**Kick-off memo: filament extruder for our desktop 3D printers**

Our printer customers need a filament extruder: a motor-driven feeder that pushes 1.75 mm plastic filament to the hot end and pulls it back. Volume is 20,000 a year.

**What it must do**
- Push with at least 35 N.
- Feed no more than 0.2 mm per full motor step.
- Let the user set the grip on the filament anywhere from 40 to 100 N. The setting must stay put.
- Open for threading with one finger and no tools: at most 40 N and 10 mm of finger travel, with at least 2 mm of clear gap, at every grip setting.

**What it must fit**
- The feeding head and the motor must each be replaceable on their own, so they meet at the NEMA 17 standard: 42 mm square face, 22 x 2 mm boss, four M3 threads at least 4.5 mm deep on a 31 mm square, and a 5 mm shaft standing out 24 mm.
- The printer's bracket holds the unit from the front with two M3 screws, 31 mm apart, in the two lower threads.
- The outlet, underneath, takes a PC4-M6 tube fitting with a 5 mm stud.
- The driver has two phases, 24 V, 1.7 A peak each. The loom ends in a 6-way PH plug, 2 mm pitch, that comes from above.

**Limits**
- 60 mm wide, 70 mm high and 75 mm deep, without plug, bracket and fitting.
- 400 g.
- Prints of 24 hours in air at 40 °C.
- The head is in our orange, in a finish that does not chip under fingers.

**Our shop**
We make small motors and machined printer parts. The motor is to be our own make, not bought complete. Our mills are three-axis, and assembly is by hand at the bench.

# The design

Positions are from the shaft's axis and the motor's face, seen from the front.

## Moving the filament

1. **The gear sits directly on the motor shaft.** It is 11 mm across. With teeth sunk 0.25 mm into the filament it feeds π x 10.5 = 33 mm a turn, or 0.165 mm a step at 200 steps a turn. A gear past about 13 mm would break the 0.2 mm limit. The 35 N push needs 35 x 5.25 = 184 N mm, or 0.18 N m. A 3:1 reduction would need a third of that, but adds a shaft, bearings and backlash at every retraction. A motor with this face can give 0.18 N m directly.

2. **One toothed gear works against a free idler.** Two driven gears would bite both sides, but their mesh would have to follow the filament's thickness and survive opening. At a 55 N grip, 35 N of push asks for a grip factor of 0.64. That calls for teeth that dent the plastic, so the 26 teeth are thinned almost to points. The idler is a grooved ball bearing, which also centres the filament.

## Gripping and letting go

3. **A lever turns about the upper right motor screw.** The idler hangs 15.5 mm below the pivot, the spring pushes up 27 mm to the left, and the finger presses at 50 mm. The pinch is 27 / 15.5 = 1.74 times the spring's force. A spring straight behind the idler would need the full 100 N. At 17 mm long, beside the 42 mm face and with a wall behind it, it would also take the width past the 60 mm limit.

4. **The spring is 1.05 mm wire, 7.5 mm outside, with 6.5 working coils.** Its rate is 81,500 x 1.05⁴ / (8 x 6.45³ x 6.5) = 7.1 N/mm. With the tension screw 2.1 mm in from its loosest setting and the lever level, it is squeezed 4.4 mm: 31 N, so a pinch of about 55 N. The M4 tension screw has 6.5 mm of travel, for about 25 to 105 N. With 1.1 mm wire the setting would run on to about 125 N, which the finger would have to open too.

5. **The tension screw's tip rocks in the socket of an M5 screw that stands in the spring.** The lever tilts while the spring stays upright, so a rigid seat would bend the spring. A second screw, up through the base, holds the spring's foot.

6. **A lug on the base ends the swing after 5°.** It is 4 mm across and stands in a 6.5 mm pocket in the lever's back. Without it the seat screw's head would swing into the gear; with it the head stays about 1 mm clear. The gap opens to 2.3 mm at every setting. Even at the tightest the spring is then 9.6 mm long, and its coils close only at (6.5 + 2) x 1.05 = 8.9 mm.

7. **Finger force is traded against width.** With 1.1 mm wire, an 8° swing and a 43 mm finger arm, opening after a 100 N grip would take 49 N. A longer arm alone would have to be 53 mm, and the width about 62 mm. So the spring is softer, the swing shorter and the arm 50 mm, which makes the unit 58 mm wide. Fully open at the tightest setting, the spring is squeezed 2.3 + 6.5 + 1 = 9.8 mm and gives 70 N, so the finger needs 70 x 27 / 50 = 38 N.

## The orange head

8. **Base and lever are milled from 6061 aluminium and anodised.** Die casting would suit the volume, but casting alloy takes dye poorly, and paint chips at the finger notch.

9. **The base is a 2.5 mm plate with a block 9 mm high and 16 mm deep.** The block carries outlet, spring and bracket screws. Its top is 12 mm below the axis, just clear of the 22.5 mm opening round the boss. The outlet uses all 9 mm: a 7.5 mm deep drilling with 6 mm of thread in it, a 1.3 mm funnel, and only 0.2 mm of straight 2 mm bore. The funnel is 6.5 mm wide: the pressed lever aims the filament 0.8 mm off centre, which leaves 1.5 mm for its curl from the spool.

10. **The lever runs on a steel sleeve.** The pivot screw clamps the sleeve, which leaves the lever 0.2 mm of end play however tight the screw is.

## The motor

11. **It is a hybrid stepper.** A can-stack motor with 48 steps a turn would feed 0.7 mm a step. Two rotor halves of 50 teeth, half a pitch apart with a magnet between them, give 200 steps. Eight stator poles stand 50 / 8 = 6.25 tooth pitches apart, so neighbours are a quarter pitch out and belong to alternate phases.

12. **The air gap is 0.06 mm.** A small gap buys torque but asks for close centring. The stator's ground corners sit in lips bored in the same set-up as the bearing seats. At the worst, the rotor is an estimated 0.048 mm off centre.

13. **Heat sets the limit for the nylon formers.** A phase has 1.6 ohm. Moving, the motor loses about 4.6 W; with both phases held at 1.7 A it loses 2 x 1.7² x 1.6 = 9.2 W. Estimated coil temperatures are 75 and 116 °C. PA6 bears the second only for a while, so the printer should hold at 0.85 A a phase. That loses 2 x 0.85² x 1.6 = 2.3 W, half as much as moving. Whether its driver can do so is still to be asked of the buyer; if not, the formers need a plastic that lasts at 116 °C.

14. **The front cap's corner threads run right through.** Tie screws take 3.7 mm from behind, which leaves 5.3 mm for screws from the front. The pivot screw uses 4 mm.

## Making, at 20,000 a year

- **Base, lever:** milled from extruded bar in four and three set-ups; round inside corners; holes that must agree share a set-up.
- **Drive gear:** C360 brass, turned, hobbed, cross-drilled; hub below the tooth roots.
- **Pivot sleeve:** free-cutting steel, turned and nickel-plated.
- **Spring:** coiled, ends ground, plated and baked, pressed solid, then sorted by force to within 4%.
- **Caps:** A380, die cast with draft, then machined on the fits.
- **Laminations:** 0.5 mm M400-50A, stamped and locked by dimples, ground as packs.
- **Formers, spacers:** moulded nylon, without undercuts.
- **Shaft:** 303 stainless, turned and ground.
- **Board:** 1 mm FR4, routed and soldered.
- **Bought:** screws, washers, bearings, idler, magnet, wire, socket.

## Assembly

1. Press the rear rotor pack to the shaft's collar, then add magnet and front pack. Grind the teeth true, and add spacers and bearings.
2. Lock and grind the stator stack, push in the formers, wind it, stake and solder the board.
3. Join front cap, rotor, stator, wave washer and rear cap with four tie screws.
4. Slide on the gear, hub first, and tighten its set screws, one on the flat.
5. Fit the base with its countersunk screw.
6. Screw the idler to the lever, then mount the lever with sleeve and pivot screw.
7. Squeeze in the spring with its seat screw, then run in the tension and retaining screws.

## Check against the brief

- **Push, 35 N:** to be tested. The estimated running torque is 0.26 N m against 0.18 needed; the teeth's hold on the plastic is unproven.
- **Feed per step, 0.2 mm:** met, π x 11 / 200 = 0.17 mm at most.
- **Grip, 40 to 100 N:** met at the low end, about 25 N. The high end is to be measured: the softest sorted spring gives about 0.96 x 105 = 101 N, less friction and any deeper bite of the teeth.
- **Setting stays put:** to be tested under vibration. The thread is self-locking and always loaded.
- **Finger travel, 10 mm:** met, 50 mm x 5° = 4.4 mm.
- **Finger force, 40 N:** not shown yet. Decision 7 gives 38 N at the tightest setting, but the stiffest sorted spring needs 1.04 x 37.8 = 39.3 N, and friction comes on top.
- **Gap, 2 mm:** met, 0.95 mm at rest + 15.5 mm x 5° = 2.3 mm from gear to groove at every setting.
- **NEMA 17, tube fitting, plug:** met. 42 mm face, 22 x 2 mm boss, 5.3 mm of M3 thread for 4.5, 5 mm shaft 24 mm out; 6 mm of M6 thread for the 5 mm stud; 6-pin PH socket, open upwards.
- **Driver, 1.7 A a phase:** open until the holding current is agreed; see decision 13.
- **Bracket:** met, if its screws enter the motor no more than 5 mm.
- **Size:** met, about 58 x 60 x 64 mm (wide, high, deep) with the tension screw fully out, for 60 x 70 x 75 mm.
- **Mass, 400 g:** met, 350 g.
- **24 hours at 40 °C:** to be tested; see decision 13.
- **Orange finish:** met by dyed anodising.
- **Own motor:** met.

Weak spots:
- The air gap may shrink to about 0.01 mm on one side. The shaft's bending under the magnetic side pull must be worked out before release, and the gap widened if the rotor could touch.
- With the lever open at the tightest setting, the spring reaches 8 x 70 x 6.45 / (π x 1.05³) = 990 MPa and may take a small set. The grip can't spare that, so the springs must be pressed solid before they are sorted.
- Grip and finger force each have only about 5% to spare at the tightest setting. A spring 10% too stiff would need 1.1 x 70 x 27 / 50 = 42 N to open, and one 10% too soft would grip with only 0.9 x 105 = 95 N, hence the sorting. If either still misses, the sorting must be closer, or the arm longer within the width left, which also leaves room for a stiffer spring.

design.py (build123d, millimetres) builds the pieces and their assembly, and ends with product, the parts list, where each made piece names the folder of its shop programs. Its other words: bodies: what moves as one, the first standing still; joins: how the copies of a body hold; joints: a tree, each at 0 in the pose drawn; holds_by: the pair that keeps a setting, or hand, or load; stops: copies that meet at the end of a range; couples: gears, screws, belts and cables; followers: pushed along until they touch; springs: their two ends; cables: drawn only; order: each copy with the way it comes from, and how far; show: about six seconds of the product at work; stands: false if it is held, hung or bolted down; mounted: what a wall, door or bench holds; set: formed after fitting; part_of: the larger machine; seat: steadied by a rider; in_place: wound, tied or threaded where it sits; yearly: how many are made in a year; spec: the ratings, loads, sizes and flows of such a product; turn: leaves its place by turning; tolerances: datums, sizes and fits that matter, by piece.

FILE: design.py
"""Filament extruder of a 3D printer: a sprung lever presses 1.75 mm filament on the gear of a stepper motor."""
from math import acos, atan2, cos, degrees, hypot, pi, radians, sin, tan

from build123d import *


# Motor caps: NEMA 17 face and boss
FACE, SCREW_SQUARE, BOSS_D, BOSS_H, CAP_CORNER = 42, 31, 22, 2, 4
FRONT_CAP_L, REAR_CAP_L, FRONT_SEAT, CAP_FLOOR, ROOM_R, NEST_D, LIP = 9, 11, 1, 2.5, 19.3, 20, 0.8
DRAFT, CORE_DRAFT, CAST_R, CAST_STOCK, SHAFT_HOLE_D, LEAD_IN, BEARING_PLAY = 2, 4, 1, 0.3, 9.5, 0.3, 0.01
MOUNT_D, TIE_L, TIE_HOLE_D, TIE_HEAD_D, TIE_HEAD_H = 3, 30, 3.4, 5.6, 2.4
TIE_SEAT_D, TIE_SEAT, TIE_BOSS_D, TIE_BOSS_H = 6, 4.7, 8.8, 4.2
CORNER = SCREW_SQUARE / 2

# Stator: eight toothed poles; corners of STATOR_D centre it in the lips of the caps
STATOR_D = 50
SHEET, STATOR_L, POLES, POLE_TEETH, POLE_W, SLIT = 0.5, 20, 8, 6, 4, 1.4
BORE_R, SHOE_R, YOKE_R, GAP_W, GAP_DEPTH, STATOR_PLAY = 13, 14.7, 18.8, 1, 0.5, 0.01

# Half-sheared dimples lock each sheet into the next; the front cap is relieved for those of the last one
DIMPLE_D, DIMPLE_H, DIMPLE_GRIP, DIMPLE_RELIEF_D = 1.5, 0.15, 0.02, 2.4
STATOR_DIMPLES, ROTOR_DIMPLES = PolarLocations(22, 4, 58).locations, PolarLocations(8, 4, 45).locations
DIMPLE_RELIEFS = [(-at.position.X, at.position.Y) for at in STATOR_DIMPLES]

# Formers: each lines the slots to the middle of the stack; the rear one carries the board
FORMER_WALL, FORMER_H, FORMER_PLAY, FORMER_DRAFT, COIL_BUILD, WIRE_D = 0.85, 4, 0.05, 0.5, 3.1, 0.35
PEG_X, PEG_Y, PEG_D, PEG_HOLE_D, PEG_HEAD_H, POST_D, POST_H = 3, 14.3, 1.2, 1.4, 0.5, 2.4, 5.5
LINING = FORMER_PLAY + FORMER_WALL
COIL_R, COIL_L, SADDLE_W = SHOE_R + LINING, YOKE_R - SHOE_R - 2 * LINING, POLE_W + 2 * LINING
MOTOR_L, PEGS = FRONT_CAP_L + STATOR_L + REAR_CAP_L, [(-PEG_X, PEG_Y), (PEG_X, PEG_Y)]

# Rotor: two halves of 50 teeth, half a pitch apart, make 200 steps a turn on the NEMA 17 D shaft
SHAFT_D, SHAFT_L, SHAFT_FLAT, SHAFT_EDGE, SHAFT_TURN = 5, 24, 0.5, 0.7, -34
ROTOR_TEETH, AIR_GAP, MAGNET_D, MAGNET_BORE, MAGNET_L, SPACER_D, SPACER_BORE = 50, 0.06, 23, 6.7, 2, 8, 5.2
ROTOR_SEAT_D, ROTOR_LEAD, COLLAR_D, UNDERCUT_D, UNDERCUT_W, INDEX_D, INDEX_R = 5.5, 0.2, 6.5, 5.3, 0.2, 2, 8
BEARING_D, BEARING_W, BEARING_RING_D, WAVE_D, WAVE_BORE, WAVE_T = 16, 5, 8.5, 15.5, 12, 0.8  # 625 bearings
SHAFT_PLAY, RUNNING_PLAY, ROTOR_GRIP, BEARING_GRIP, GRIND_STOCK = 0.02, 0.06, 0.02, 0.005, 0.1
STATOR_SHEETS, ROTOR_SHEETS = round(STATOR_L / SHEET), round((STATOR_L - MAGNET_L) / SHEET)
ROTOR_Z, SPACER_L = -FRONT_CAP_L - STATOR_L / 2, FRONT_CAP_L - FRONT_SEAT - BEARING_W
JOURNAL_L = FRONT_CAP_L + STATOR_L + SPACER_L + BEARING_W
REAR_SEAT = MOTOR_L - JOURNAL_L - WAVE_T

# Board, and its surface-mount socket for a 6-way PH 2.0 plug: JST S6B-PH-SM4-TB
SOCKET_W, SOCKET_H, SOCKET_FLOOR, WINDOW_W, RIB_W = 16, 6, 2, 9, 2
PINS, PIN_PITCH, PIN_W, PIN_L = 6, 2, 0.5, 5.5
SOCKET_T, SOCKET_WALL, RIB_T, WING_L, PIN_GRIP, TAIL_L = 5.5, 1, 0.4, 1.6, 0.05, 2.6
TAB, TAB_SPAN, TAB_Z = (0.8, 0.3, 2.4), 14.7, 4.2
BOARD_T, BOARD_W, NECK_W, BOARD_LOW, BOARD_R, BOARD_PLAY = 1, 16.5, 13, 11, 0.5, 0.3
PAD_X, PAD_Y = (-4.5, -1.5, 1.5, 4.5), 12.5

# Base: a plate for the NEMA 17 face, and an outlet block whose two holes stay free for the printer's bracket
BLOCK_H, OPENING_D, SCREW_HOLE_D = 9, 22.5, 3.7
CORNER_R, TOP_CORNER_R, EDGE, FINE_EDGE = 2, 3, 0.4, 0.2
PLATE_T, BLOCK_T, COUNTERSINK_D = 2.5, 16, 7
BLOCK_TOP = BLOCK_H - FACE / 2

# Filament path and spring line, from the shaft's axis and the motor face, with the lever level
INLET_X, INLET_D, OUTLET_X, OUTLET_D = 6, 5.5, 6.2, 6.5  # the outlet funnel takes in the whole filament with the lever pressed
SPRING_X = -11
TENSION_X = -11.5  # set 0.5 outward, so that the seat screw clears the gear
FEED_Z, GUIDE_D, FUNNEL_ANGLE = 10, 2, 120
PORT_D, PORT_THREAD_L, PORT_DRILL_L = 6, 6, 7.5  # for the 5 mm stud of a PC4-M6 fitting, whose 4 x 2 tube runs on to the flat seat

# Idler: a U-groove ball bearing under a truss head screw
IDLER_D, SHIELD_D, IDLER_HEAD_D, IDLER_SCREW_TURN = 13, 9.7, 8.4, -15
SHIELD_SUNK, SEAM_D, SEAM_R = 0.2, 9.3, 0.15
IDLER_BORE, IDLER_W, IDLER_RING_D, GROOVE_R = 4, 4, 6, 1
IDLER_SCREW_L, IDLER_HEAD_H, WASHER_D, WASHER_BORE, WASHER_T, WASHER_SLIT = 10, 2.2, 7, 4.1, 1.2, 0.3

# Lever, from its pivot; empty, it tilts until the idler rests on the gear
ARM_H, NOTCH_X, NOTCH_R = 10.5, -45, 5
TIP_X, TIP_H, TIP_TOP_R, TIP_UNDER_R = -52.5, 2.4, 1.6, 0.7
LEG_X, LEG_END_R, LEG_CORNER_R = -7, 10, 2.5
RELIEF, RELIEF_W, RELIEF_R, LEDGE = 0.5, 16, 3, 1
IDLER_AT, TILT, RECESS_D, FLANGE_D = (-2.8, -CORNER), 2.8, 8.5, 8
PIVOT_D, END_PLAY, FLANGE_T, SLEEVE_BORE = 6, 0.2, 1, 3.1
ARM_T, HEEL_X, LEG_T = BLOCK_T - PLATE_T, FACE / 2 - CORNER, FEED_Z - PLATE_T - IDLER_W / 2
SLEEVE_D, RECESS_L = PIVOT_D - RUNNING_PLAY, FLANGE_T + END_PLAY

# Release stop: a lug on the base stands in a pocket in the lever's back, and ends its swing before the seat screw nears the gear
RELEASE, LUG_ARM, LUG_D, LUG_H, POCKET_D, POCKET_L = 5, 23, 4, 2.5, 6.5, 3
POCKET_AT = Vector(-LUG_ARM, 0).rotate(Axis.Z, TILT - RELEASE) - (0, (POCKET_D - LUG_D) / 2)

# Drive gear: thinned involute teeth, nearly pointed, that bite the filament
GEAR_D, TEETH, MODULE, PRESSURE_ANGLE, THINNING, TOOTH_BEVEL = 11, 26, 0.4, 20, 0.15, 0.5
GEAR_L, HUB_D, HUB_L, GEAR_Z = 11, 9, 5, 2.5
SET_D, SET_L, SET_ANGLE, SET_KEY = 3, 3, 90, (1.5, 1.2)  # one set screw on the flat and one beside it
SHIFT, ROOT_D = (GEAR_D / MODULE - TEETH - 2) / 2, GEAR_D - 4.5 * MODULE

# Spring; screws as (thread, length), their hexagon sockets as (across flats, depth)
SPRING_D, SPRING_WIRE, SPRING_L, SPRING_COILS, SPRING_ASIDE = 7.5, 1.05, 17, 6.5, 0.7
SPRING_FREE_L = 19.5
TENSION_GAP, RETAINING_GAP, KNURL_PITCH, KNURL_DEPTH, PIVOT_SCREW_TURN = 5, 2, 0.6, 0.2, 20
TENSION_SCREW, SEAT_SCREW, RETAINING_SCREW, PIVOT_SCREW = (4, 20), (5, 6), (4, 14), (MOUNT_D, 20)
BASE_SCREW, BASE_HEAD_D, BASE_KEY = (MOUNT_D, 6), 6.7, (2, 1.3)  # countersunk behind the lever
KEY = {3: (2.5, 1.7), 4: (3, 2.2), 5: (4.1, 3)}  # the M5 socket with its play, in which the tension screw's tip rocks
PITCH = {3: 0.5, 4: 0.7, 5: 0.8, 6: 1}  # ISO metric coarse threads
AXIS_H = FACE / 2 + RETAINING_GAP + RETAINING_SCREW[0]

ABOVE, BELOW = (Align.CENTER, Align.CENTER, Align.MIN), (Align.CENTER, Align.CENTER, Align.MAX)
UP, DOWN, BACK = Rot(-90, 0, 0), Rot(90, 0, 0), Rot(0, 180, 0)


def plate_outline():
    with BuildSketch() as plate:
        Rectangle(FACE, FACE)
        fillet(plate.vertices().group_by(Axis.Y)[-1], TOP_CORNER_R)
        fillet(plate.vertices().group_by(Axis.Y)[0], CORNER_R)
    return plate.face()


def block_outline():
    with BuildSketch() as block:
        with Locations((0, BLOCK_TOP - BLOCK_H / 2)):
            RectangleRounded(FACE, BLOCK_H, CORNER_R)
    return block.face()


def make_base():
    with BuildPart() as base:
        extrude(plate_outline(), PLATE_T)
        extrude(block_outline(), BLOCK_T)
        with Locations((CORNER - LUG_ARM, CORNER, PLATE_T)):
            Cylinder(LUG_D / 2, LUG_H, align=ABOVE)
        Hole(OPENING_D / 2)
        with GridLocations(SCREW_SQUARE, SCREW_SQUARE, 2, 2):
            Hole(SCREW_HOLE_D / 2)
        chamfer(base.edges().group_by(Axis.Z)[-1], EDGE)
        with Locations((-CORNER, CORNER, PLATE_T)):
            CounterSinkHole(SCREW_HOLE_D / 2, COUNTERSINK_D / 2, counter_sink_angle=90)
        with Locations(Pos(SPRING_X, BLOCK_TOP, FEED_Z) * UP):
            Hole(RETAINING_SCREW[0] / 2)
        with Locations(Pos(OUTLET_X, BLOCK_TOP, FEED_Z) * UP):
            CounterSinkHole(GUIDE_D / 2, OUTLET_D / 2, counter_sink_angle=FUNNEL_ANGLE)
        with Locations(Pos(OUTLET_X, -FACE / 2, FEED_Z) * DOWN):
            CounterBoreHole((PORT_D - PITCH[PORT_D]) / 2, PORT_D / 2, PORT_THREAD_L, PORT_DRILL_L)
    return base.part


def arm_outline():
    top, tip = ARM_H / 2, TIP_H - ARM_H / 2
    corners = {(HEEL_X, -top): CORNER_R, (HEEL_X, top): CORNER_R, (NOTCH_X, top): CORNER_R,
               (NOTCH_X, tip): NOTCH_R, (TIP_X, tip): TIP_TOP_R, (TIP_X, -top): TIP_UNDER_R}
    with BuildSketch() as arm:
        Polygon(*corners, align=None)
        for corner, radius in corners.items():
            fillet(arm.vertices().sort_by_distance(corner)[0], radius)
    return arm.face()


def lever_outline():
    end_y = IDLER_AT[1] - IDLER_D / 2 + LEG_END_R
    with BuildSketch() as outline:
        with Locations((IDLER_AT[0], end_y)):
            Circle(LEG_END_R)
            Rectangle(2 * LEG_END_R, -end_y, align=(Align.CENTER, Align.MIN))
        with Locations((LEG_X, 0)):
            Rectangle(HEEL_X - LEG_X, FACE, align=(Align.MIN, Align.MAX), mode=Mode.INTERSECT)
        fillet(outline.vertices().sort_by(Axis.Y)[:2], LEG_CORNER_R)
        add(arm_outline())
        fillet(outline.vertices().sort_by_distance((LEG_X, -ARM_H / 2))[0], LEG_CORNER_R)
    return outline.face()


def relief_outline():
    with BuildSketch() as relief:
        with Locations((LEG_X - RELIEF, -ARM_H / 2 - LEDGE)):
            RectangleRounded(RELIEF_W, RELIEF_W, RELIEF_R, align=(Align.MIN, Align.MAX))
    return relief.face()


def make_lever():
    outline, arm, relief = lever_outline(), arm_outline(), relief_outline()
    with BuildPart() as lever:
        extrude(outline, ARM_T)
        chamfer(lever.edges().group_by(Axis.Z)[-1], EDGE)
        with BuildSketch(Plane.XY.offset(LEG_T)):  # the leg is thinned to make room for the idler
            add(outline)
            add(arm, mode=Mode.SUBTRACT)
        extrude(amount=ARM_T, mode=Mode.SUBTRACT)
        with BuildSketch(Plane.XY.offset(LEG_T)):  # the relief leaves a boss that touches the inner ring only
            add(relief)
            with Locations(IDLER_AT):
                Circle(IDLER_RING_D / 2, mode=Mode.SUBTRACT)
        extrude(amount=-RELIEF, mode=Mode.SUBTRACT)
        with Locations((0, 0, ARM_T)):
            CounterBoreHole(PIVOT_D / 2, RECESS_D / 2, RECESS_L)
        chamfer(lever.edges(Select.LAST).sort_by(Axis.Z)[-1], FINE_EDGE)
        with Locations(IDLER_AT):
            Hole(IDLER_BORE / 2)
        with Locations(Pos(POCKET_AT) * BACK):
            Hole(POCKET_D / 2, POCKET_L)
        with Locations(Pos(TENSION_X - CORNER, ARM_H / 2, FEED_Z - PLATE_T) * UP):
            Hole(TENSION_SCREW[0] / 2)
        with Locations(Pos(INLET_X - CORNER, ARM_H / 2, FEED_Z - PLATE_T) * UP):
            CounterSinkHole(GUIDE_D / 2, INLET_D / 2, counter_sink_angle=FUNNEL_ANGLE)
    return lever.part


def make_pivot_sleeve():
    with BuildPart() as sleeve:
        Cylinder(SLEEVE_D / 2, ARM_T, align=ABOVE)
        with Locations((0, 0, ARM_T)):
            Cylinder(FLANGE_D / 2, FLANGE_T, align=BELOW)
        rims = sleeve.edges().filter_by(GeomType.CIRCLE).sort_by(Axis.Z)
        chamfer([rims[0], rims[-1]], FINE_EDGE)
        Hole(SLEEVE_BORE / 2)
    return sleeve.part


def flank(r, side):
    """The point at radius r on one flank of the tooth that points along +x."""
    pressure, pitch_r = radians(PRESSURE_ANGLE), MODULE * TEETH / 2
    thickness = MODULE * (pi / 2 + 2 * SHIFT * tan(pressure)) - THINNING
    roll = acos(min(pitch_r * cos(pressure) / r, 1))
    angle = thickness / (2 * pitch_r) + tan(pressure) - pressure - tan(roll) + roll
    return r * cos(angle), side * r * sin(angle)


def make_drive_gear():
    root, tip = ROOT_D / 2, GEAR_D / 2
    with BuildPart() as gear:
        with BuildSketch(Plane.XZ):
            Polygon((0, 0), (HUB_D / 2, 0), (HUB_D / 2, HUB_L), (tip, HUB_L), (tip, GEAR_L - TOOTH_BEVEL),
                    (root, GEAR_L), (0, GEAR_L), align=None)
        revolve()
        with BuildSketch(mode=Mode.PRIVATE) as tooth:
            with BuildLine():
                for side in (-1, 1):
                    ThreePointArc(*[flank(r, side) for r in (root, (root + tip) / 2, tip)])
                Line(flank(tip, -1), flank(tip, 1))
                Polyline(flank(root, -1), (SHAFT_D / 2, 0), flank(root, 1))
            make_face()
        with BuildSketch():
            Circle(root)
            with PolarLocations(0, TEETH):
                add(tooth.sketch)
        extrude(amount=GEAR_L, mode=Mode.INTERSECT)
        Hole(SHAFT_D / 2)
        with Locations(*[Rot(0, 0, a) * Pos(0, 0, HUB_L / 2) * Rot(0, 90, 0) for a in (0, SET_ANGLE)]):
            Cylinder(SET_D / 2, GEAR_D, align=ABOVE, mode=Mode.SUBTRACT)
    return gear.part


def ring(outer, bore, height):
    with BuildPart() as tube:
        Cylinder(outer / 2, height, align=ABOVE)
        Hole(bore / 2)
    return tube.part


def make_spring():
    return ring(SPRING_D, SPRING_D - 2 * SPRING_WIRE, SPRING_L)


# Motor

def octagon(r, mode=Mode.ADD):
    return RegularPolygon(r, POLES, major_radius=False, rotation=180 / POLES, mode=mode)


def core_pin(d, top, depth):
    """A drafted pin that is d across at its top."""
    with BuildPart() as pin:
        with BuildSketch(Plane.XY.offset(top)):
            Circle(d / 2)
        extrude(amount=-depth, taper=CORE_DRAFT)
        fillet(pin.edges().sort_by(Axis.Z)[0], CAST_R)
    return pin.part


def cap_outside(front):
    height = (FRONT_CAP_L if front else REAR_CAP_L) + LIP
    with BuildPart() as cap:
        with BuildSketch(Plane.XY.offset(height)) as rim:
            Rectangle(FACE, FACE)
            chamfer(rim.vertices(), CAP_CORNER)
        extrude(amount=-height, taper=DRAFT)
        if front:
            with BuildSketch():
                Circle(BOSS_D / 2)
            extrude(amount=-BOSS_H, taper=DRAFT)
        else:
            with GridLocations(SCREW_SQUARE, SCREW_SQUARE, 2, 2):
                Cone(TIE_SEAT_D / 2 + TIE_SEAT * tan(radians(CORE_DRAFT)), TIE_SEAT_D / 2, TIE_SEAT, align=ABOVE, mode=Mode.SUBTRACT)
    return cap.part


def cap_casting(front):
    height, seat = (FRONT_CAP_L + LIP, FRONT_SEAT) if front else (REAR_CAP_L + LIP, REAR_SEAT)
    nest, outside = height - LIP - SPACER_L, cap_outside(front)
    with BuildPart() as cap:
        add(outside)
        with BuildSketch(Plane.XY.offset(height)):  # room for the coils
            octagon(ROOM_R)
        extrude(amount=CAP_FLOOR - height, taper=CORE_DRAFT, mode=Mode.SUBTRACT)
        with BuildSketch(Plane.XY.offset(CAP_FLOOR)):  # nest of the bearing
            Circle(NEST_D / 2)
        extrude(amount=nest - CAP_FLOOR, taper=CORE_DRAFT)
        if not front:  # bosses round the sunken screw heads
            with BuildSketch(Plane.XY.offset(CAP_FLOOR)), GridLocations(SCREW_SQUARE, SCREW_SQUARE, 2, 2):
                Circle(TIE_BOSS_D / 2)
            extrude(amount=TIE_BOSS_H, taper=CORE_DRAFT)
        fillet(cap.edges().filter_by_position(Axis.Z, CAP_FLOOR - 0.01, CAP_FLOOR + 0.01), CAST_R)
        add(outside, mode=Mode.INTERSECT)
        add(core_pin(BEARING_D - 2 * CAST_STOCK, nest, nest - seat - CAST_STOCK), mode=Mode.SUBTRACT)
        add(core_pin(SHAFT_HOLE_D, seat + CAST_STOCK, nest), mode=Mode.SUBTRACT)
        if not front:  # socket and board shut a stepped notch; the board's shoulders pass the plug's push to the step
            for width, depth in ((SOCKET_W, POST_H), (NECK_W, POST_H + BOARD_T)):
                with BuildSketch(Plane.XY.offset(REAR_CAP_L - depth - BOARD_PLAY)):
                    with Locations((0, ROOM_R)):
                        Rectangle(width + 2 * BOARD_PLAY, SOCKET_H)
                extrude(amount=height, taper=-CORE_DRAFT, mode=Mode.SUBTRACT)
    return cap.part


def machined_cap(casting, length, seat, hole_d):
    with BuildPart() as cap:
        add(casting)
        for d, floor, mouth in ((STATOR_D, length, length + LIP), (BEARING_D + BEARING_PLAY, seat, length - SPACER_L)):
            with Locations((0, 0, mouth)):
                Hole(d / 2, mouth - floor)
                Cone(d / 2, d / 2 + LEAD_IN, LEAD_IN, align=BELOW, mode=Mode.SUBTRACT)
        with GridLocations(SCREW_SQUARE, SCREW_SQUARE, 2, 2):
            Hole(hole_d / 2)
    return cap.part


def make_front_cap():
    with BuildPart() as cap:
        add(machined_cap(cap_casting(front=True), FRONT_CAP_L, FRONT_SEAT, MOUNT_D))
        with Locations((0, 0, FRONT_CAP_L)), Locations(*DIMPLE_RELIEFS):
            Cone(0, DIMPLE_RELIEF_D / 2, DIMPLE_RELIEF_D / 2, align=BELOW, mode=Mode.SUBTRACT)
    return cap.part


def make_rear_cap():
    return machined_cap(cap_casting(front=False), REAR_CAP_L, REAR_SEAT, TIE_HOLE_D)


def slots(inset):
    with BuildSketch() as room:
        octagon(YOKE_R - inset)
        octagon(SHOE_R + inset, Mode.SUBTRACT)
        with PolarLocations(SHOE_R, POLES):
            Rectangle(SHOE_R, POLE_W + 2 * inset, mode=Mode.SUBTRACT)
    return room.sketch


def slits():
    """The winding needle's way into each slot."""
    with BuildSketch() as ways, PolarLocations(SHOE_R, POLES, 180 / POLES):
        Rectangle(2 * (YOKE_R - SHOE_R), SLIT)
    return ways.sketch


def stator_outline(stock=0):
    gaps = [360 * (pole / POLES + (n - POLE_TEETH / 2) / ROTOR_TEETH) for pole in range(POLES) for n in range(1, POLE_TEETH)]
    with BuildSketch() as stator:
        Rectangle(FACE, FACE)
        Circle((STATOR_D - STATOR_PLAY) / 2 + stock, mode=Mode.INTERSECT)
        Circle(BORE_R - stock, mode=Mode.SUBTRACT)
        add([slots(0), slits()], mode=Mode.SUBTRACT)
        with Locations(*[Rot(0, 0, angle) * Pos(BORE_R, 0) for angle in gaps]):
            Rectangle(2 * GAP_DEPTH, GAP_W, mode=Mode.SUBTRACT)
        with GridLocations(SCREW_SQUARE, SCREW_SQUARE, 2, 2):
            Circle(TIE_HOLE_D / 2, mode=Mode.SUBTRACT)
    return stator.face()


def rotor_outline(stock=0):
    """The teeth stand a quarter pitch off the index holes, so a pack that is turned over on the press's pins is half a pitch off."""
    with BuildSketch() as rotor:
        Circle(BORE_R - AIR_GAP + stock)
        with PolarLocations(BORE_R - AIR_GAP, ROTOR_TEETH, 90 / ROTOR_TEETH):
            Rectangle(2 * GAP_DEPTH, GAP_W, mode=Mode.SUBTRACT)
        Circle((ROTOR_SEAT_D - ROTOR_GRIP) / 2 - stock, mode=Mode.SUBTRACT)
        with PolarLocations(INDEX_R, 2):
            Circle(INDEX_D / 2, mode=Mode.SUBTRACT)
    return rotor.face()

def lamination(outline, dimples):
    with BuildPart() as sheet:
        extrude(outline, SHEET)
        with Locations(*dimples):
            Cylinder((DIMPLE_D + DIMPLE_GRIP) / 2, SHEET + DIMPLE_H, align=ABOVE)
            Cylinder(DIMPLE_D / 2, DIMPLE_H, align=ABOVE, mode=Mode.SUBTRACT)
    return sheet.part


def make_stator_lamination():
    return lamination(stator_outline(), STATOR_DIMPLES)


def make_rotor_lamination():
    return lamination(rotor_outline(), ROTOR_DIMPLES)

def make_shaft():
    with BuildPart() as shaft:
        Cylinder((SHAFT_D + BEARING_GRIP) / 2, JOURNAL_L, align=BELOW)  # k5 for the bearings
        Cylinder((SHAFT_D - SHAFT_PLAY) / 2, SHAFT_L, align=ABOVE)
        ends = shaft.edges().sort_by(Axis.Z)
        chamfer([ends[0], ends[-1]], SHAFT_EDGE)
        with Locations((0, 0, ROTOR_Z)):  # each pack passes clear over its journal, and is pressed up to the collar that centres the magnet
            Cylinder(ROTOR_SEAT_D / 2, STATOR_L)
            chamfer(shaft.edges().filter_by(GeomType.CIRCLE).group_by(SortBy.RADIUS)[-1], ROTOR_LEAD)
            Cylinder(COLLAR_D / 2, MAGNET_L + 2 * UNDERCUT_W, mode=Mode.SUBTRACT)  # run-outs for the grinding wheel
            Cylinder(UNDERCUT_D / 2, MAGNET_L + 2 * UNDERCUT_W)
            Cylinder(COLLAR_D / 2, MAGNET_L)
        with Locations((SHAFT_D / 2, 0, BOSS_H)):
            Box(2 * SHAFT_FLAT, SHAFT_D, SHAFT_L, align=ABOVE, mode=Mode.SUBTRACT)
    return shaft.part


def make_spacer():
    return ring(SPACER_D, SPACER_BORE, SPACER_L)


def make_front_former():
    with BuildPart() as former:
        for inner, outer in ((COIL_R + COIL_L, YOKE_R - FORMER_PLAY), (SHOE_R + FORMER_PLAY, COIL_R)):  # a ring and cheeks flank the end turns
            with BuildSketch():
                octagon(outer)
            extrude(amount=FORMER_H, taper=FORMER_DRAFT)
            with BuildSketch(Plane.XY.offset(FORMER_H)):
                octagon(inner + FORMER_H * tan(radians(FORMER_DRAFT)))
            extrude(amount=-FORMER_H, taper=FORMER_DRAFT, mode=Mode.SUBTRACT)
        with PolarLocations(COIL_R + COIL_L / 2, POLES):  # a saddle on each pole
            Box(COIL_L + FORMER_WALL, SADDLE_W, FORMER_WALL, align=ABOVE)
        extrude(slits(), FORMER_H, mode=Mode.SUBTRACT)
        with BuildSketch():  # sleeves cover pole, shoe and yoke
            add(slots(FORMER_PLAY))
            add([slots(LINING), slits()], mode=Mode.SUBTRACT)
        extrude(amount=FORMER_PLAY - STATOR_L / 2, taper=FORMER_DRAFT)
    return former.part


def make_rear_former(head_d=POST_D):
    with BuildPart() as former:
        add(make_front_former())
        with Locations(*PEGS):  # posts on a cheek, out of the needle's way, hold the board over the coils; their pegs are staked
            Cylinder(POST_D / 2, POST_H, align=ABOVE)
            with Locations((0, 0, POST_H + BOARD_T)):
                Cylinder(PEG_D / 2, BOARD_T, align=BELOW)
                Cylinder(head_d / 2, PEG_HEAD_H * (POST_D / head_d) ** 2, align=ABOVE)
    return former.part


def board_outline():
    with BuildSketch() as outline:
        with Locations((0, FACE / 2)):
            Rectangle(BOARD_W, SOCKET_H, align=(Align.CENTER, Align.MIN))
            Rectangle(NECK_W, FACE / 2 - BOARD_LOW, align=(Align.CENTER, Align.MAX))
        fillet(outline.vertices(), BOARD_R)
        with Locations(*PEGS):
            Circle(PEG_HOLE_D / 2, mode=Mode.SUBTRACT)
    return outline.face()


def make_board():
    with BuildPart() as board:
        extrude(board_outline(), BOARD_T)
    return board.part


# Bought parts

def make_coil():
    with BuildPart() as coil:
        with BuildSketch():
            RectangleRounded(STATOR_L + 2 * (FORMER_WALL + COIL_BUILD), SADDLE_W + 2 * COIL_BUILD, COIL_BUILD)
            Rectangle(STATOR_L + 2 * FORMER_WALL, SADDLE_W, mode=Mode.SUBTRACT)
        extrude(amount=COIL_L)
    return coil.part


def make_idler_inner_ring():
    return ring(IDLER_RING_D, IDLER_BORE, IDLER_W)


def make_idler_outer_ring():
    with BuildPart() as idler:
        Cylinder(IDLER_D / 2, IDLER_W, align=ABOVE)
        with Locations(Pos(0, 0, IDLER_W), Rot(180, 0, 0)):  # sunken shields, each with a seam round it
            CounterBoreHole((IDLER_RING_D + RUNNING_PLAY) / 2, SHIELD_D / 2, SHIELD_SUNK)
            with Locations((0, 0, -SHIELD_SUNK)):
                Torus(SEAM_D / 2, SEAM_R, mode=Mode.SUBTRACT)
        with Locations((0, 0, IDLER_W / 2)):
            Torus(IDLER_D / 2, GROOVE_R, mode=Mode.SUBTRACT)
    return idler.part


def make_lock_washer():
    with BuildPart() as washer:
        add(ring(WASHER_D, WASHER_BORE, WASHER_T))
        Box(WASHER_D, WASHER_SLIT, WASHER_T, align=(Align.MIN, Align.CENTER, Align.MIN), mode=Mode.SUBTRACT)
    return washer.part


def shank(d, length):
    with BuildPart() as rod:
        Cylinder(d / 2, length, align=BELOW)
        chamfer(rod.edges().sort_by(Axis.Z)[0], 0.12 * d)
    return rod.part


def hex_socket(z, across, depth):
    with BuildPart() as key:
        with BuildSketch(Plane.XY.offset(z)):
            RegularPolygon(across / 2, 6, major_radius=False)
        extrude(amount=-depth)
        with Locations((0, 0, z)):  # countersunk mouth
            Cone(0.45 * across, 0.6 * across, 0.15 * across, align=BELOW)
    return key.part


def make_cap_screw(d, length, knurl=KNURL_DEPTH):
    head_r = (1.5 * d + 1) / 2
    with BuildPart() as screw:
        Cylinder(head_r - knurl, d, align=ABOVE)
        fillet(screw.edges().sort_by(Axis.Z)[-1], d / 8)
        if knurl:  # straight knurl above a plain band
            grooves = [at.position for at in PolarLocations(head_r - knurl / 2, round(2 * pi * head_r / KNURL_PITCH))]
            with BuildSketch(Plane.XY.offset(d / 4)):
                with BuildLine():
                    for n, groove in enumerate(grooves):
                        SagittaArc(groove, grooves[n - 1], knurl / 2)
                make_face()
            extrude(amount=5 * d / 8)
        add(shank(d, length))
        add(hex_socket(d, *KEY[d]), mode=Mode.SUBTRACT)
    return screw.part


def make_cross_screw(d, length, head_d, head_h):
    with BuildPart() as screw:
        with BuildSketch(Plane.XZ):
            Ellipse(head_d / 2, head_h)
            Rectangle(head_d, head_d, align=Align.MIN, mode=Mode.INTERSECT)
        revolve()
        add(shank(d, length))
        with BuildPart(mode=Mode.SUBTRACT):
            with BuildSketch():
                Rectangle(head_d, d / 4)
                Rectangle(d / 4, head_d)
                Rectangle(0.55 * d, 0.55 * d, rotation=45)
            extrude(amount=head_h)
            Cone(0.15 * d, 0.58 * d, head_h, align=ABOVE, mode=Mode.INTERSECT)
    return screw.part


def make_base_screw():
    d, length = BASE_SCREW
    with BuildPart() as screw:
        Cone(d / 2, BASE_HEAD_D / 2, (BASE_HEAD_D - d) / 2, align=BELOW)
        add(shank(d, length))
        add(hex_socket(0, *BASE_KEY), mode=Mode.SUBTRACT)
    return screw.part


def make_set_screw():
    with BuildPart() as screw:
        add(shank(SET_D, SET_L))
        add(hex_socket(0, *SET_KEY), mode=Mode.SUBTRACT)
    return screw.part


def make_socket():
    with BuildPart() as socket:
        Box(SOCKET_W, SOCKET_T, SOCKET_H, align=ABOVE)
        with BuildSketch(Plane.XY.offset(SOCKET_FLOOR)):  # room for the plug, and a window for its key
            Rectangle(SOCKET_W - 2 * SOCKET_WALL, SOCKET_T - 2 * SOCKET_WALL)
            with Locations((0, -SOCKET_T / 2)):
                Rectangle(WINDOW_W, SOCKET_T)
        extrude(amount=SOCKET_H, mode=Mode.SUBTRACT)
        with Locations((0, -SOCKET_T / 2)):  # the front is set back between two ribs
            Box(SOCKET_W - 2 * RIB_W, 2 * RIB_T, SOCKET_H, align=ABOVE, mode=Mode.SUBTRACT)
        with GridLocations(PIN_PITCH, 0, PINS, 1):
            Box(PIN_W - PIN_GRIP, PIN_W - PIN_GRIP, SOCKET_FLOOR, align=ABOVE, mode=Mode.SUBTRACT)
        with GridLocations(SOCKET_W - SOCKET_WALL, 0, 2, 1):  # wings beside the tails
            Box(SOCKET_WALL, SOCKET_T, WING_L, align=BELOW)
        with GridLocations(TAB_SPAN, 0, 2, 1):
            add(make_socket_tab(), mode=Mode.SUBTRACT)
    return socket.part


def make_socket_pin():
    with BuildPart() as pin:
        Box(PIN_W, PIN_W, PIN_L, align=ABOVE)
        with Locations((0, SOCKET_T / 2)):  # the tail is cranked to lie on the board's front
            Box(PIN_W, (SOCKET_T + PIN_W) / 2, PIN_W, align=(Align.CENTER, Align.MAX, Align.MAX))
            Box(PIN_W, PIN_W, TAIL_L, align=(Align.CENTER, Align.MAX, Align.MAX))
    return pin.part


def make_socket_tab():
    with BuildPart() as tab, Locations((0, (SOCKET_T - TAB[1]) / 2, TAB_Z)):
        Box(*TAB)
    return tab.part


# Places. On the motor face x is right, y is up and z runs out along the shaft.
face_at = Pos(0, 0, AXIS_H) * Rot(90, 0, 0)
shaft_at = face_at * Rot(0, 0, SHAFT_TURN)
stack_at = face_at * Pos(0, 0, -FRONT_CAP_L - STATOR_L)
rotor_at = shaft_at * Pos(0, 0, ROTOR_Z)
rotor_sheets_at = [rotor_at * half * Pos(0, 0, MAGNET_L / 2 + n * SHEET) for half in (BACK, Pos()) for n in range(ROTOR_SHEETS // 2)]
bearings_at = [face_at * Pos(0, 0, -z) for z in (FRONT_SEAT + BEARING_W, JOURNAL_L)]
rear_at = face_at * Pos(0, 0, -MOTOR_L)
socket_at = stack_at * Pos(0, FACE / 2, SOCKET_T / 2 - POST_H) * UP
set_screws_at = [shaft_at * Rot(0, 0, a) * Pos(SHAFT_D / 2 - flat + SET_L, 0, GEAR_Z + HUB_L / 2) * Rot(0, 90, 0)
                 for a, flat in ((0, SHAFT_FLAT), (SET_ANGLE, 0))]
pivot_at = face_at * Pos(CORNER, CORNER, PLATE_T)
lever_at = pivot_at * Pos(0, 0, END_PLAY / 2) * Rot(0, 0, -TILT)
idler_at = lever_at * Pos(*IDLER_AT, LEG_T)
idler_screw_at = idler_at * Pos(0, 0, IDLER_W + WASHER_T) * Rot(0, 0, IDLER_SCREW_TURN)
tension_at = lever_at * Pos(TENSION_X - CORNER, ARM_H / 2 + TENSION_GAP, FEED_Z - PLATE_T) * UP
tip_depth = KEY[SEAT_SCREW[0]][1]  # the seat screw stands square on the spring, and rocks on the tension screw's tip in its socket
rock_at = tension_at * Pos(0, 0, tip_depth / 2 - TENSION_SCREW[1])
seat_at = face_at * Pos(rock_at.position.X, BLOCK_TOP + SPRING_L, FEED_Z + END_PLAY / 2) * UP
spring_at = face_at * Pos(SPRING_X - SPRING_ASIDE, BLOCK_TOP, FEED_Z + END_PLAY / 2) * UP

if __name__ == "__main__":
    stator_sheet, rotor_sheet = make_stator_lamination(), make_rotor_lamination()
    tie_screw = make_cross_screw(MOUNT_D, TIE_L, TIE_HEAD_D, TIE_HEAD_H)
    assembly = Compound(children=[
        face_at * BACK * make_front_cap(),  # Front cap-1
        rear_at * make_rear_cap(),  # Rear cap-1
        *[rear_at * at * Pos(0, 0, TIE_SEAT) * BACK * tie_screw for at in GridLocations(SCREW_SQUARE, SCREW_SQUARE, 2, 2)],  # Tie screw
        *[stack_at * Pos(0, 0, n * SHEET) * stator_sheet for n in range(STATOR_SHEETS)],  # Stator lamination
        stack_at * BACK * make_rear_former(),  # Rear former-1
        stack_at * Pos(0, 0, STATOR_L) * make_front_former(),  # Front former-1
        *[stack_at * at * Pos(0, 0, STATOR_L / 2) * Rot(0, 90, 0) * make_coil() for at in PolarLocations(COIL_R, POLES)],  # Coil
        stack_at * Pos(0, 0, -POST_H - BOARD_T) * make_board(),  # Board-1
        socket_at * make_socket(),  # Socket-1
        *[socket_at * at * make_socket_pin() for at in GridLocations(PIN_PITCH, 0, PINS, 1)],  # Socket pin
        *[socket_at * at * make_socket_tab() for at in GridLocations(TAB_SPAN, 0, 2, 1)],  # Socket tab
        shaft_at * make_shaft(),  # Shaft-1
        *[at * rotor_sheet for at in rotor_sheets_at],  # Rotor lamination
        rotor_at * Pos(0, 0, -MAGNET_L / 2) * ring(MAGNET_D, MAGNET_BORE, MAGNET_L),  # Magnet-1
        *[rotor_at * half * Pos(0, 0, STATOR_L / 2) * make_spacer() for half in (Pos(), BACK)],  # Spacer
        *[at * ring(BEARING_RING_D, SHAFT_D, BEARING_W) for at in bearings_at],  # Bearing inner ring
        *[at * ring(BEARING_D, BEARING_RING_D + RUNNING_PLAY, BEARING_W) for at in bearings_at],  # Bearing outer ring
        rear_at * Pos(0, 0, REAR_SEAT) * ring(WAVE_D, WAVE_BORE, WAVE_T),  # Wave washer-1
        shaft_at * Pos(0, 0, GEAR_Z) * make_drive_gear(),  # Drive gear-1
        *[at * make_set_screw() for at in set_screws_at],  # Set screw
        face_at * make_base(),  # Base-1
        face_at * Pos(-CORNER, CORNER, PLATE_T - (COUNTERSINK_D - BASE_HEAD_D) / 2) * make_base_screw(),  # Base screw-1
        lever_at * make_lever(),  # Lever-1
        pivot_at * make_pivot_sleeve(),  # Pivot sleeve-1
        pivot_at * Pos(0, 0, ARM_T) * Rot(0, 0, PIVOT_SCREW_TURN) * make_cap_screw(*PIVOT_SCREW, knurl=0),  # Pivot screw-1
        idler_at * make_idler_inner_ring(),  # Idler inner ring-1
        idler_at * make_idler_outer_ring(),  # Idler outer ring-1
        idler_at * Pos(0, 0, IDLER_W) * make_lock_washer(),  # Lock washer-1
        idler_screw_at * make_cross_screw(IDLER_BORE, IDLER_SCREW_L, IDLER_HEAD_D, IDLER_HEAD_H),  # Idler screw-1
        spring_at * make_spring(),  # Spring-1
        seat_at * make_cap_screw(*SEAT_SCREW),  # Seat screw-1
        tension_at * make_cap_screw(*TENSION_SCREW),  # Tension screw-1
        face_at * Pos(SPRING_X, -FACE / 2 - RETAINING_GAP, FEED_Z) * DOWN * make_cap_screw(*RETAINING_SCREW),  # Retaining screw-1
    ])


def thread(d, length):
    return {"male": True, "d": d, "pitch": PITCH[d], "from": [0, 0, 0], "to": [0, 0, -length]}


def wire(*points):
    """Winding wire through (radius, angle, height above the rear of the stack)."""
    through = [["frame", (stack_at * Rot(0, 0, angle) * Pos(r, 0, z)).position] for r, angle, z in points]
    return {"d": WIRE_D, "finish": "copper", "through": through}


def jumper(pole):
    """Links a coil to the next one of its phase, which is wound the other way round."""
    r, z = COIL_R + COIL_L * (1 + pole % 2) / 3, STATOR_L + FORMER_WALL + COIL_BUILD
    return wire(*[(r, (pole + n / 3) * 360 / POLES, z + (0 < n < 6) * 2 * WIRE_D) for n in range(7)])


def lead(x, pole):
    """Runs from its solder joint on the board, between two cheeks, to the side of a coil."""
    slit, pad = (pole - 0.5) * 360 / POLES, degrees(atan2(PAD_Y, x))
    end, z = (COIL_R + COIL_L / 3, -SADDLE_W / 2 - COIL_BUILD), -FORMER_WALL
    return wire((hypot(x, PAD_Y), pad, -POST_H), (PAD_Y, (pad + slit) / 2, -FORMER_H / 2), (BORE_R, slit, -FORMER_H / 2),
                (COIL_R + FORMER_WALL, slit, z), (hypot(*end), pole * 360 / POLES + degrees(atan2(end[1], end[0])), z))


def band(d, z, size, **more):
    """The tolerance of a round face about the piece's axis."""
    return {"at": [0, 0, z], "d": d, "size": size, **more}


def cap_fits(length, seat):
    """The lip that centres the stator runs true to the bearing's seat."""
    bore, lip = band(BEARING_D + BEARING_PLAY, seat + BEARING_W / 2, "JS6"), band(STATOR_D, length + LEAD_IN, "JS6", position=0.015)
    return {"datums": [[(ROOM_R + FACE / 2) / 2, 0, length], bore["at"]], "features": [bore, lip]}


def copies(piece, count):
    return [f"{piece}-{n + 1}" for n in range(count)]


def put(way, *names, travel=50):
    """One step of the assembly for each name."""
    return [{"put": [name], "from": way, "travel": travel} for name in names]


BEARING = "U-groove ball bearing U604ZZ 4 x 13 x 4"
ORANGE = "#e0701a anodised aluminium"
SOCKET = "PH 2.0 side-entry header S6B-PH-SM4-TB, 6 pins, 2 A"
NYLON = "PA6 V0"
IRON = "electrical steel M400-50A"  # sold with its insulating coat
FRONT, REAR = [0, -1, 0], [0, 1, 0]
STATOR, ROTOR = copies("Stator lamination", STATOR_SHEETS), copies("Rotor lamination", ROTOR_SHEETS)
REAR_PACK, FRONT_PACK = ROTOR[:ROTOR_SHEETS // 2], ROTOR[ROTOR_SHEETS // 2:]
INNER_RINGS, SOLDERED = copies("Bearing inner ring", 2), copies("Socket pin", PINS) + copies("Socket tab", 2)
LOOSEST, TIGHTEST = [round(360 * travel / PITCH[TENSION_SCREW[0]]) for travel in (TENSION_GAP + ARM_H + tip_depth - TENSION_SCREW[1], TENSION_GAP)]

product = {
    "name": "Filament extruder",
    "yearly": 20000,
    "pieces": {
        "Base": {"folder": "base", "material": "aluminium 6061-T6", "finish": ORANGE},
        "Lever": {"folder": "lever", "material": "aluminium 6061-T6", "finish": ORANGE},
        "Drive gear": {"folder": "drive_gear", "material": "brass C360", "finish": "brass"},
        "Pivot sleeve": {"folder": "pivot_sleeve", "material": "free-cutting steel 11SMnPb30", "finish": "nickel"},
        "Spring": {"folder": "spring", "material": "spring steel", "finish": "nickel"},
        "Pivot screw": {"bought": "ISO4762 M%dx%d" % PIVOT_SCREW, "finish": "blackened steel"},
        "Base screw": {"bought": "ISO10642 M%dx%d" % BASE_SCREW, "finish": "nickel"},
        "Set screw": {"bought": f"ISO4026 M{SET_D}x{SET_L}", "finish": "blackened steel"},
        "Tension screw": {"bought": "ISO4762 M%dx%d" % TENSION_SCREW, "finish": "nickel"},
        "Seat screw": {"bought": "ISO4762 M%dx%d" % SEAT_SCREW, "finish": "nickel"},
        "Retaining screw": {"bought": "ISO4762 M%dx%d with nylon locking patch" % RETAINING_SCREW,
                            "material": "steel", "finish": "nickel", "threads": [thread(*RETAINING_SCREW)]},
        "Idler screw": {"bought": f"truss head screw, cross recess, M{IDLER_BORE}x{IDLER_SCREW_L}", "material": "steel", "finish": "nickel",
                        "threads": [thread(IDLER_BORE, IDLER_SCREW_L)]},
        "Lock washer": {"bought": "spring lock washer DIN 7980 M4", "material": "spring steel", "finish": "nickel"},
        "Idler inner ring": {"bought": BEARING, "material": "bearing steel 100Cr6", "finish": "steel"},
        "Idler outer ring": {"bought": BEARING, "material": "bearing steel 100Cr6", "finish": "steel"},
        "Front cap": {"folder": "front_cap", "material": "aluminium A380", "finish": "aluminium"},
        "Rear cap": {"folder": "rear_cap", "material": "aluminium A380", "finish": "aluminium"},
        "Stator lamination": {"folder": "stator_lamination", "material": IRON, "finish": "blackened steel"},
        "Rotor lamination": {"folder": "rotor_lamination", "material": IRON, "finish": "blackened steel"},
        "Front former": {"folder": "front_former", "material": NYLON, "finish": "white plastic"},
        "Rear former": {"folder": "rear_former", "material": NYLON, "finish": "white plastic", "set": True},
        "Spacer": {"folder": "spacer", "material": "PA6-GF30", "finish": "black plastic"},
        "Shaft": {"folder": "shaft", "material": "stainless steel 303", "finish": "stainless steel"},
        "Board": {"folder": "board", "material": "FR4", "finish": "green plastic"},
        "Coil": {"bought": f"enamelled copper wire {WIRE_D} mm, 35 turns", "material": "copper", "finish": "copper", "grams": 2},
        "Magnet": {"bought": f"NdFeB ring magnet {MAGNET_D} x {MAGNET_BORE} x {MAGNET_L}, axial, N35SH", "material": "NdFeB", "finish": "nickel", "grams": 6},
        "Bearing inner ring": {"bought": "BEARING 625"},
        "Bearing outer ring": {"bought": "BEARING 625"},
        "Wave washer": {"bought": f"wave spring washer {WAVE_D} x {WAVE_BORE}, 1.6 high when free", "material": "spring steel",
                        "finish": "blackened steel"},
        "Tie screw": {"bought": f"ISO7045 M{MOUNT_D}x{TIE_L}"},
        "Socket": {"bought": SOCKET, "material": "PA6", "finish": "white plastic"},
        "Socket pin": {"bought": SOCKET, "material": "brass C260", "finish": "tin"},
        "Socket tab": {"bought": SOCKET, "material": "brass C260", "finish": "tin"},
    },

    "bodies": {
        "frame": ["Base-1"],
        "drive": ["Shaft-1", *ROTOR, "Magnet-1", *copies("Spacer", 2), *INNER_RINGS, "Drive gear-1", *copies("Set screw", 2)],
        "lever": ["Lever-1", "Idler inner ring-1", "Lock washer-1", "Idler screw-1"],
        "idler": ["Idler outer ring-1"],
        "adjuster": ["Tension screw-1"],
        "seat": ["Seat screw-1", "Spring-1"],
    },
    "joins": [
        *[[copy, "Shaft-1", "press"] for copy in ROTOR + INNER_RINGS],
        ["Magnet-1", REAR_PACK[0], "magnet"],
        *[[*pair, "press"] for pack in (STATOR, REAR_PACK, FRONT_PACK) for pair in zip(pack, pack[1:])],  # by their dimples
        *[[coil, former, "tie"] for coil in copies("Coil", POLES) for former in ("Front former-1", "Rear former-1")],
        ["Rear former-1", "Board-1", "stake"],
        *[[pin, "Socket-1", "press"] for pin in copies("Socket pin", PINS)],
        *[[pin, "Board-1", "solder"] for pin in SOLDERED],
    ],

    # Past LOOSEST the seat screw bears on the lever; at TIGHTEST, with the lever open, the coils are still 0.7 mm from closing
    "joints": [
        {"name": "feed", "type": "hinge", "on": "frame", "moves": "drive", "at": face_at.position, "axis": [0, 1, 0]},
        {"name": "release", "type": "hinge", "on": "frame", "moves": "lever", "at": lever_at.position, "axis": FRONT, "range": [0, RELEASE]},
        {"name": "idle", "type": "hinge", "on": "lever", "moves": "idler", "at": idler_at.position, "axis": FRONT},
        {"name": "tension", "type": "screw", "on": "lever", "moves": "adjuster", "at": tension_at.position, "axis": -tension_at.z_axis.direction,
         "pitch": PITCH[TENSION_SCREW[0]], "range": [LOOSEST, TIGHTEST], "holds_by": ["Tension screw-1", "Lever-1"]},
        {"name": "seat", "type": "ball", "on": "adjuster", "moves": "seat", "at": rock_at.position, "axis": -tension_at.z_axis.direction,
         "range": {"tilt": [-1, 1], "lean": [-2 * TILT, 0], "turn": [-TIGHTEST, -LOOSEST]}},
    ],
    "stops": [
        {"joint": "release", "at": 0, "between": ["Idler outer ring-1", "Drive gear-1"]},
        {"joint": "release", "at": RELEASE, "between": ["Lever-1", "Base-1"]},
        {"joint": "tension", "at": TIGHTEST, "between": ["Tension screw-1", "Lever-1"]},
    ],
    # Empty, the idler rolls on the gear; in use the filament runs between them and turns it
    "couples": [{"follows": "idle", "drive": "feed", "between": ["Idler outer ring-1", "Drive gear-1"], "friction": True}],
    "followers": [{"joint": "release", "between": ["Idler outer ring-1", "Drive gear-1"], "toward": -1}],
    "springs": [{"copy": "Spring-1", "from": ["frame", spring_at.position], "to": ["seat", spring_at.position + (0, 0, SPRING_L)]}],
    "cables": [*[jumper(pole) for pole in (4, 6, 0, 3, 5, 7)],  # phase A on the even poles, phase B on the odd ones
               *[lead(x, pole) for x, pole in zip(PAD_X, (4, 3, 2, 1))]],
    "order": [
        {"put": ["Front cap-1"]},
        {"group": "rotor", "steps": [
            {"put": ["Shaft-1"]},
            {"group": "rear pack", "steps": [{"put": REAR_PACK[:1]}, *put(REAR, *REAR_PACK[1:], travel=2)]},
            {"group": "front pack", "steps": [{"put": FRONT_PACK[:1]}, *put(FRONT, *FRONT_PACK[1:], travel=2)]},
            *put(REAR, "@rear pack"), *put(FRONT, "Magnet-1", "@front pack"),  # the teeth are then ground true to the journals
            *put(FRONT, "Spacer-1"), *put(REAR, "Spacer-2"),
            {"put": ["Bearing inner ring-1", "Bearing outer ring-1"], "from": FRONT, "travel": 35},
            {"put": ["Bearing inner ring-2", "Bearing outer ring-2"], "from": REAR, "travel": 10}]},
        *put(REAR, "@rotor"),
        {"group": "stator", "steps": [
            {"put": STATOR[:1]},  # the sheets are locked together, then ground as one stack
            *put(FRONT, *STATOR[1:], travel=2), *put(FRONT, "Front former-1"), *put(REAR, "Rear former-1"),
            {"put": copies("Coil", POLES), "in_place": "wound"},
            {"group": "connector", "steps": [{"put": ["Socket-1", *SOLDERED]}, *put(REAR, "Board-1")]},
            *put(REAR, "@connector")]},
        *put(REAR, "@stator", "Wave washer-1", "Rear cap-1", *copies("Tie screw", 4)),
        *put(FRONT, "Drive gear-1"),
        *put(set_screws_at[0].z_axis.direction, "Set screw-1"), *put(set_screws_at[1].z_axis.direction, "Set screw-2"),
        *put(FRONT, "Base-1", "Base screw-1"),
        {"group": "arm", "steps": [
            {"put": ["Lever-1"]},
            {"put": ["Idler inner ring-1", "Idler outer ring-1"], "from": FRONT, "travel": 20},
            *put(FRONT, "Lock washer-1", "Idler screw-1")]},
        *put(FRONT, "@arm", "Pivot sleeve-1", "Pivot screw-1"),
        {"group": "strut", "steps": [{"put": ["Spring-1"]}, *put([0, 0, 1], "Seat screw-1")]},  # squeezed by hand to go in
        *put(FRONT, "@strut"), *put(tension_at.z_axis.direction, "Tension screw-1"), *put([0, 0, -1], "Retaining screw-1"),
    ],
    "show": [
        {"move": {"release": RELEASE, "seat.lean": -RELEASE}, "seconds": 1},  # open for the filament
        {"move": {"release": 0, "seat.lean": 0}, "seconds": 0.7},
        {"move": {"tension": 720, "seat.turn": -720}, "seconds": 1.2},  # set the grip
        {"move": {"feed": 360}, "seconds": 3, "steady": True},  # feed
        {"move": {"feed": 315}, "seconds": 0.4},  # retract
    ],
    "tolerances": {  # these keep the rotor tight on its shaft and centred in the air gap
        "Front cap": cap_fits(FRONT_CAP_L, FRONT_SEAT),
        "Rear cap": cap_fits(REAR_CAP_L, REAR_SEAT),
        "Stator lamination": {"features": [band(STATOR_D - STATOR_PLAY, SHEET / 2, "js5"), band(2 * BORE_R, SHEET / 2, "H5")]},
        "Rotor lamination": {"features": [band(2 * (BORE_R - AIR_GAP), SHEET / 2, "h5")]},
        "Shaft": {"features": [band(ROTOR_SEAT_D, ROTOR_Z + side * STATOR_L / 4, "h6") for side in (-1, 1)]},
    },
    "stands": False,
    "mounted": ["Front cap-1"],  # by the printer's two screws through the block
    "part_of": "3D printer",
    "spec": {
        "size": [58, 64, 58], "grams": 350, "volts": 24, "watts": 9,  # the printer's driver limits each phase to 1.7 A
        "mates": [["Base-1", "NEMA 17"], ["Base-1", f"M{PORT_D}"]],
        "work": [{"drive": "release", "by": "finger", "out": "release", "travel": RELEASE}],
        "loads": [{"joint": "release", "newtons": 40}, {"joint": "feed", "newton_metres": 0.4},
                  {"on": "Idler outer ring-1", "newtons": 105, "way": [1, 0, 0]}],  # the pinch at the tightest setting
    },
}
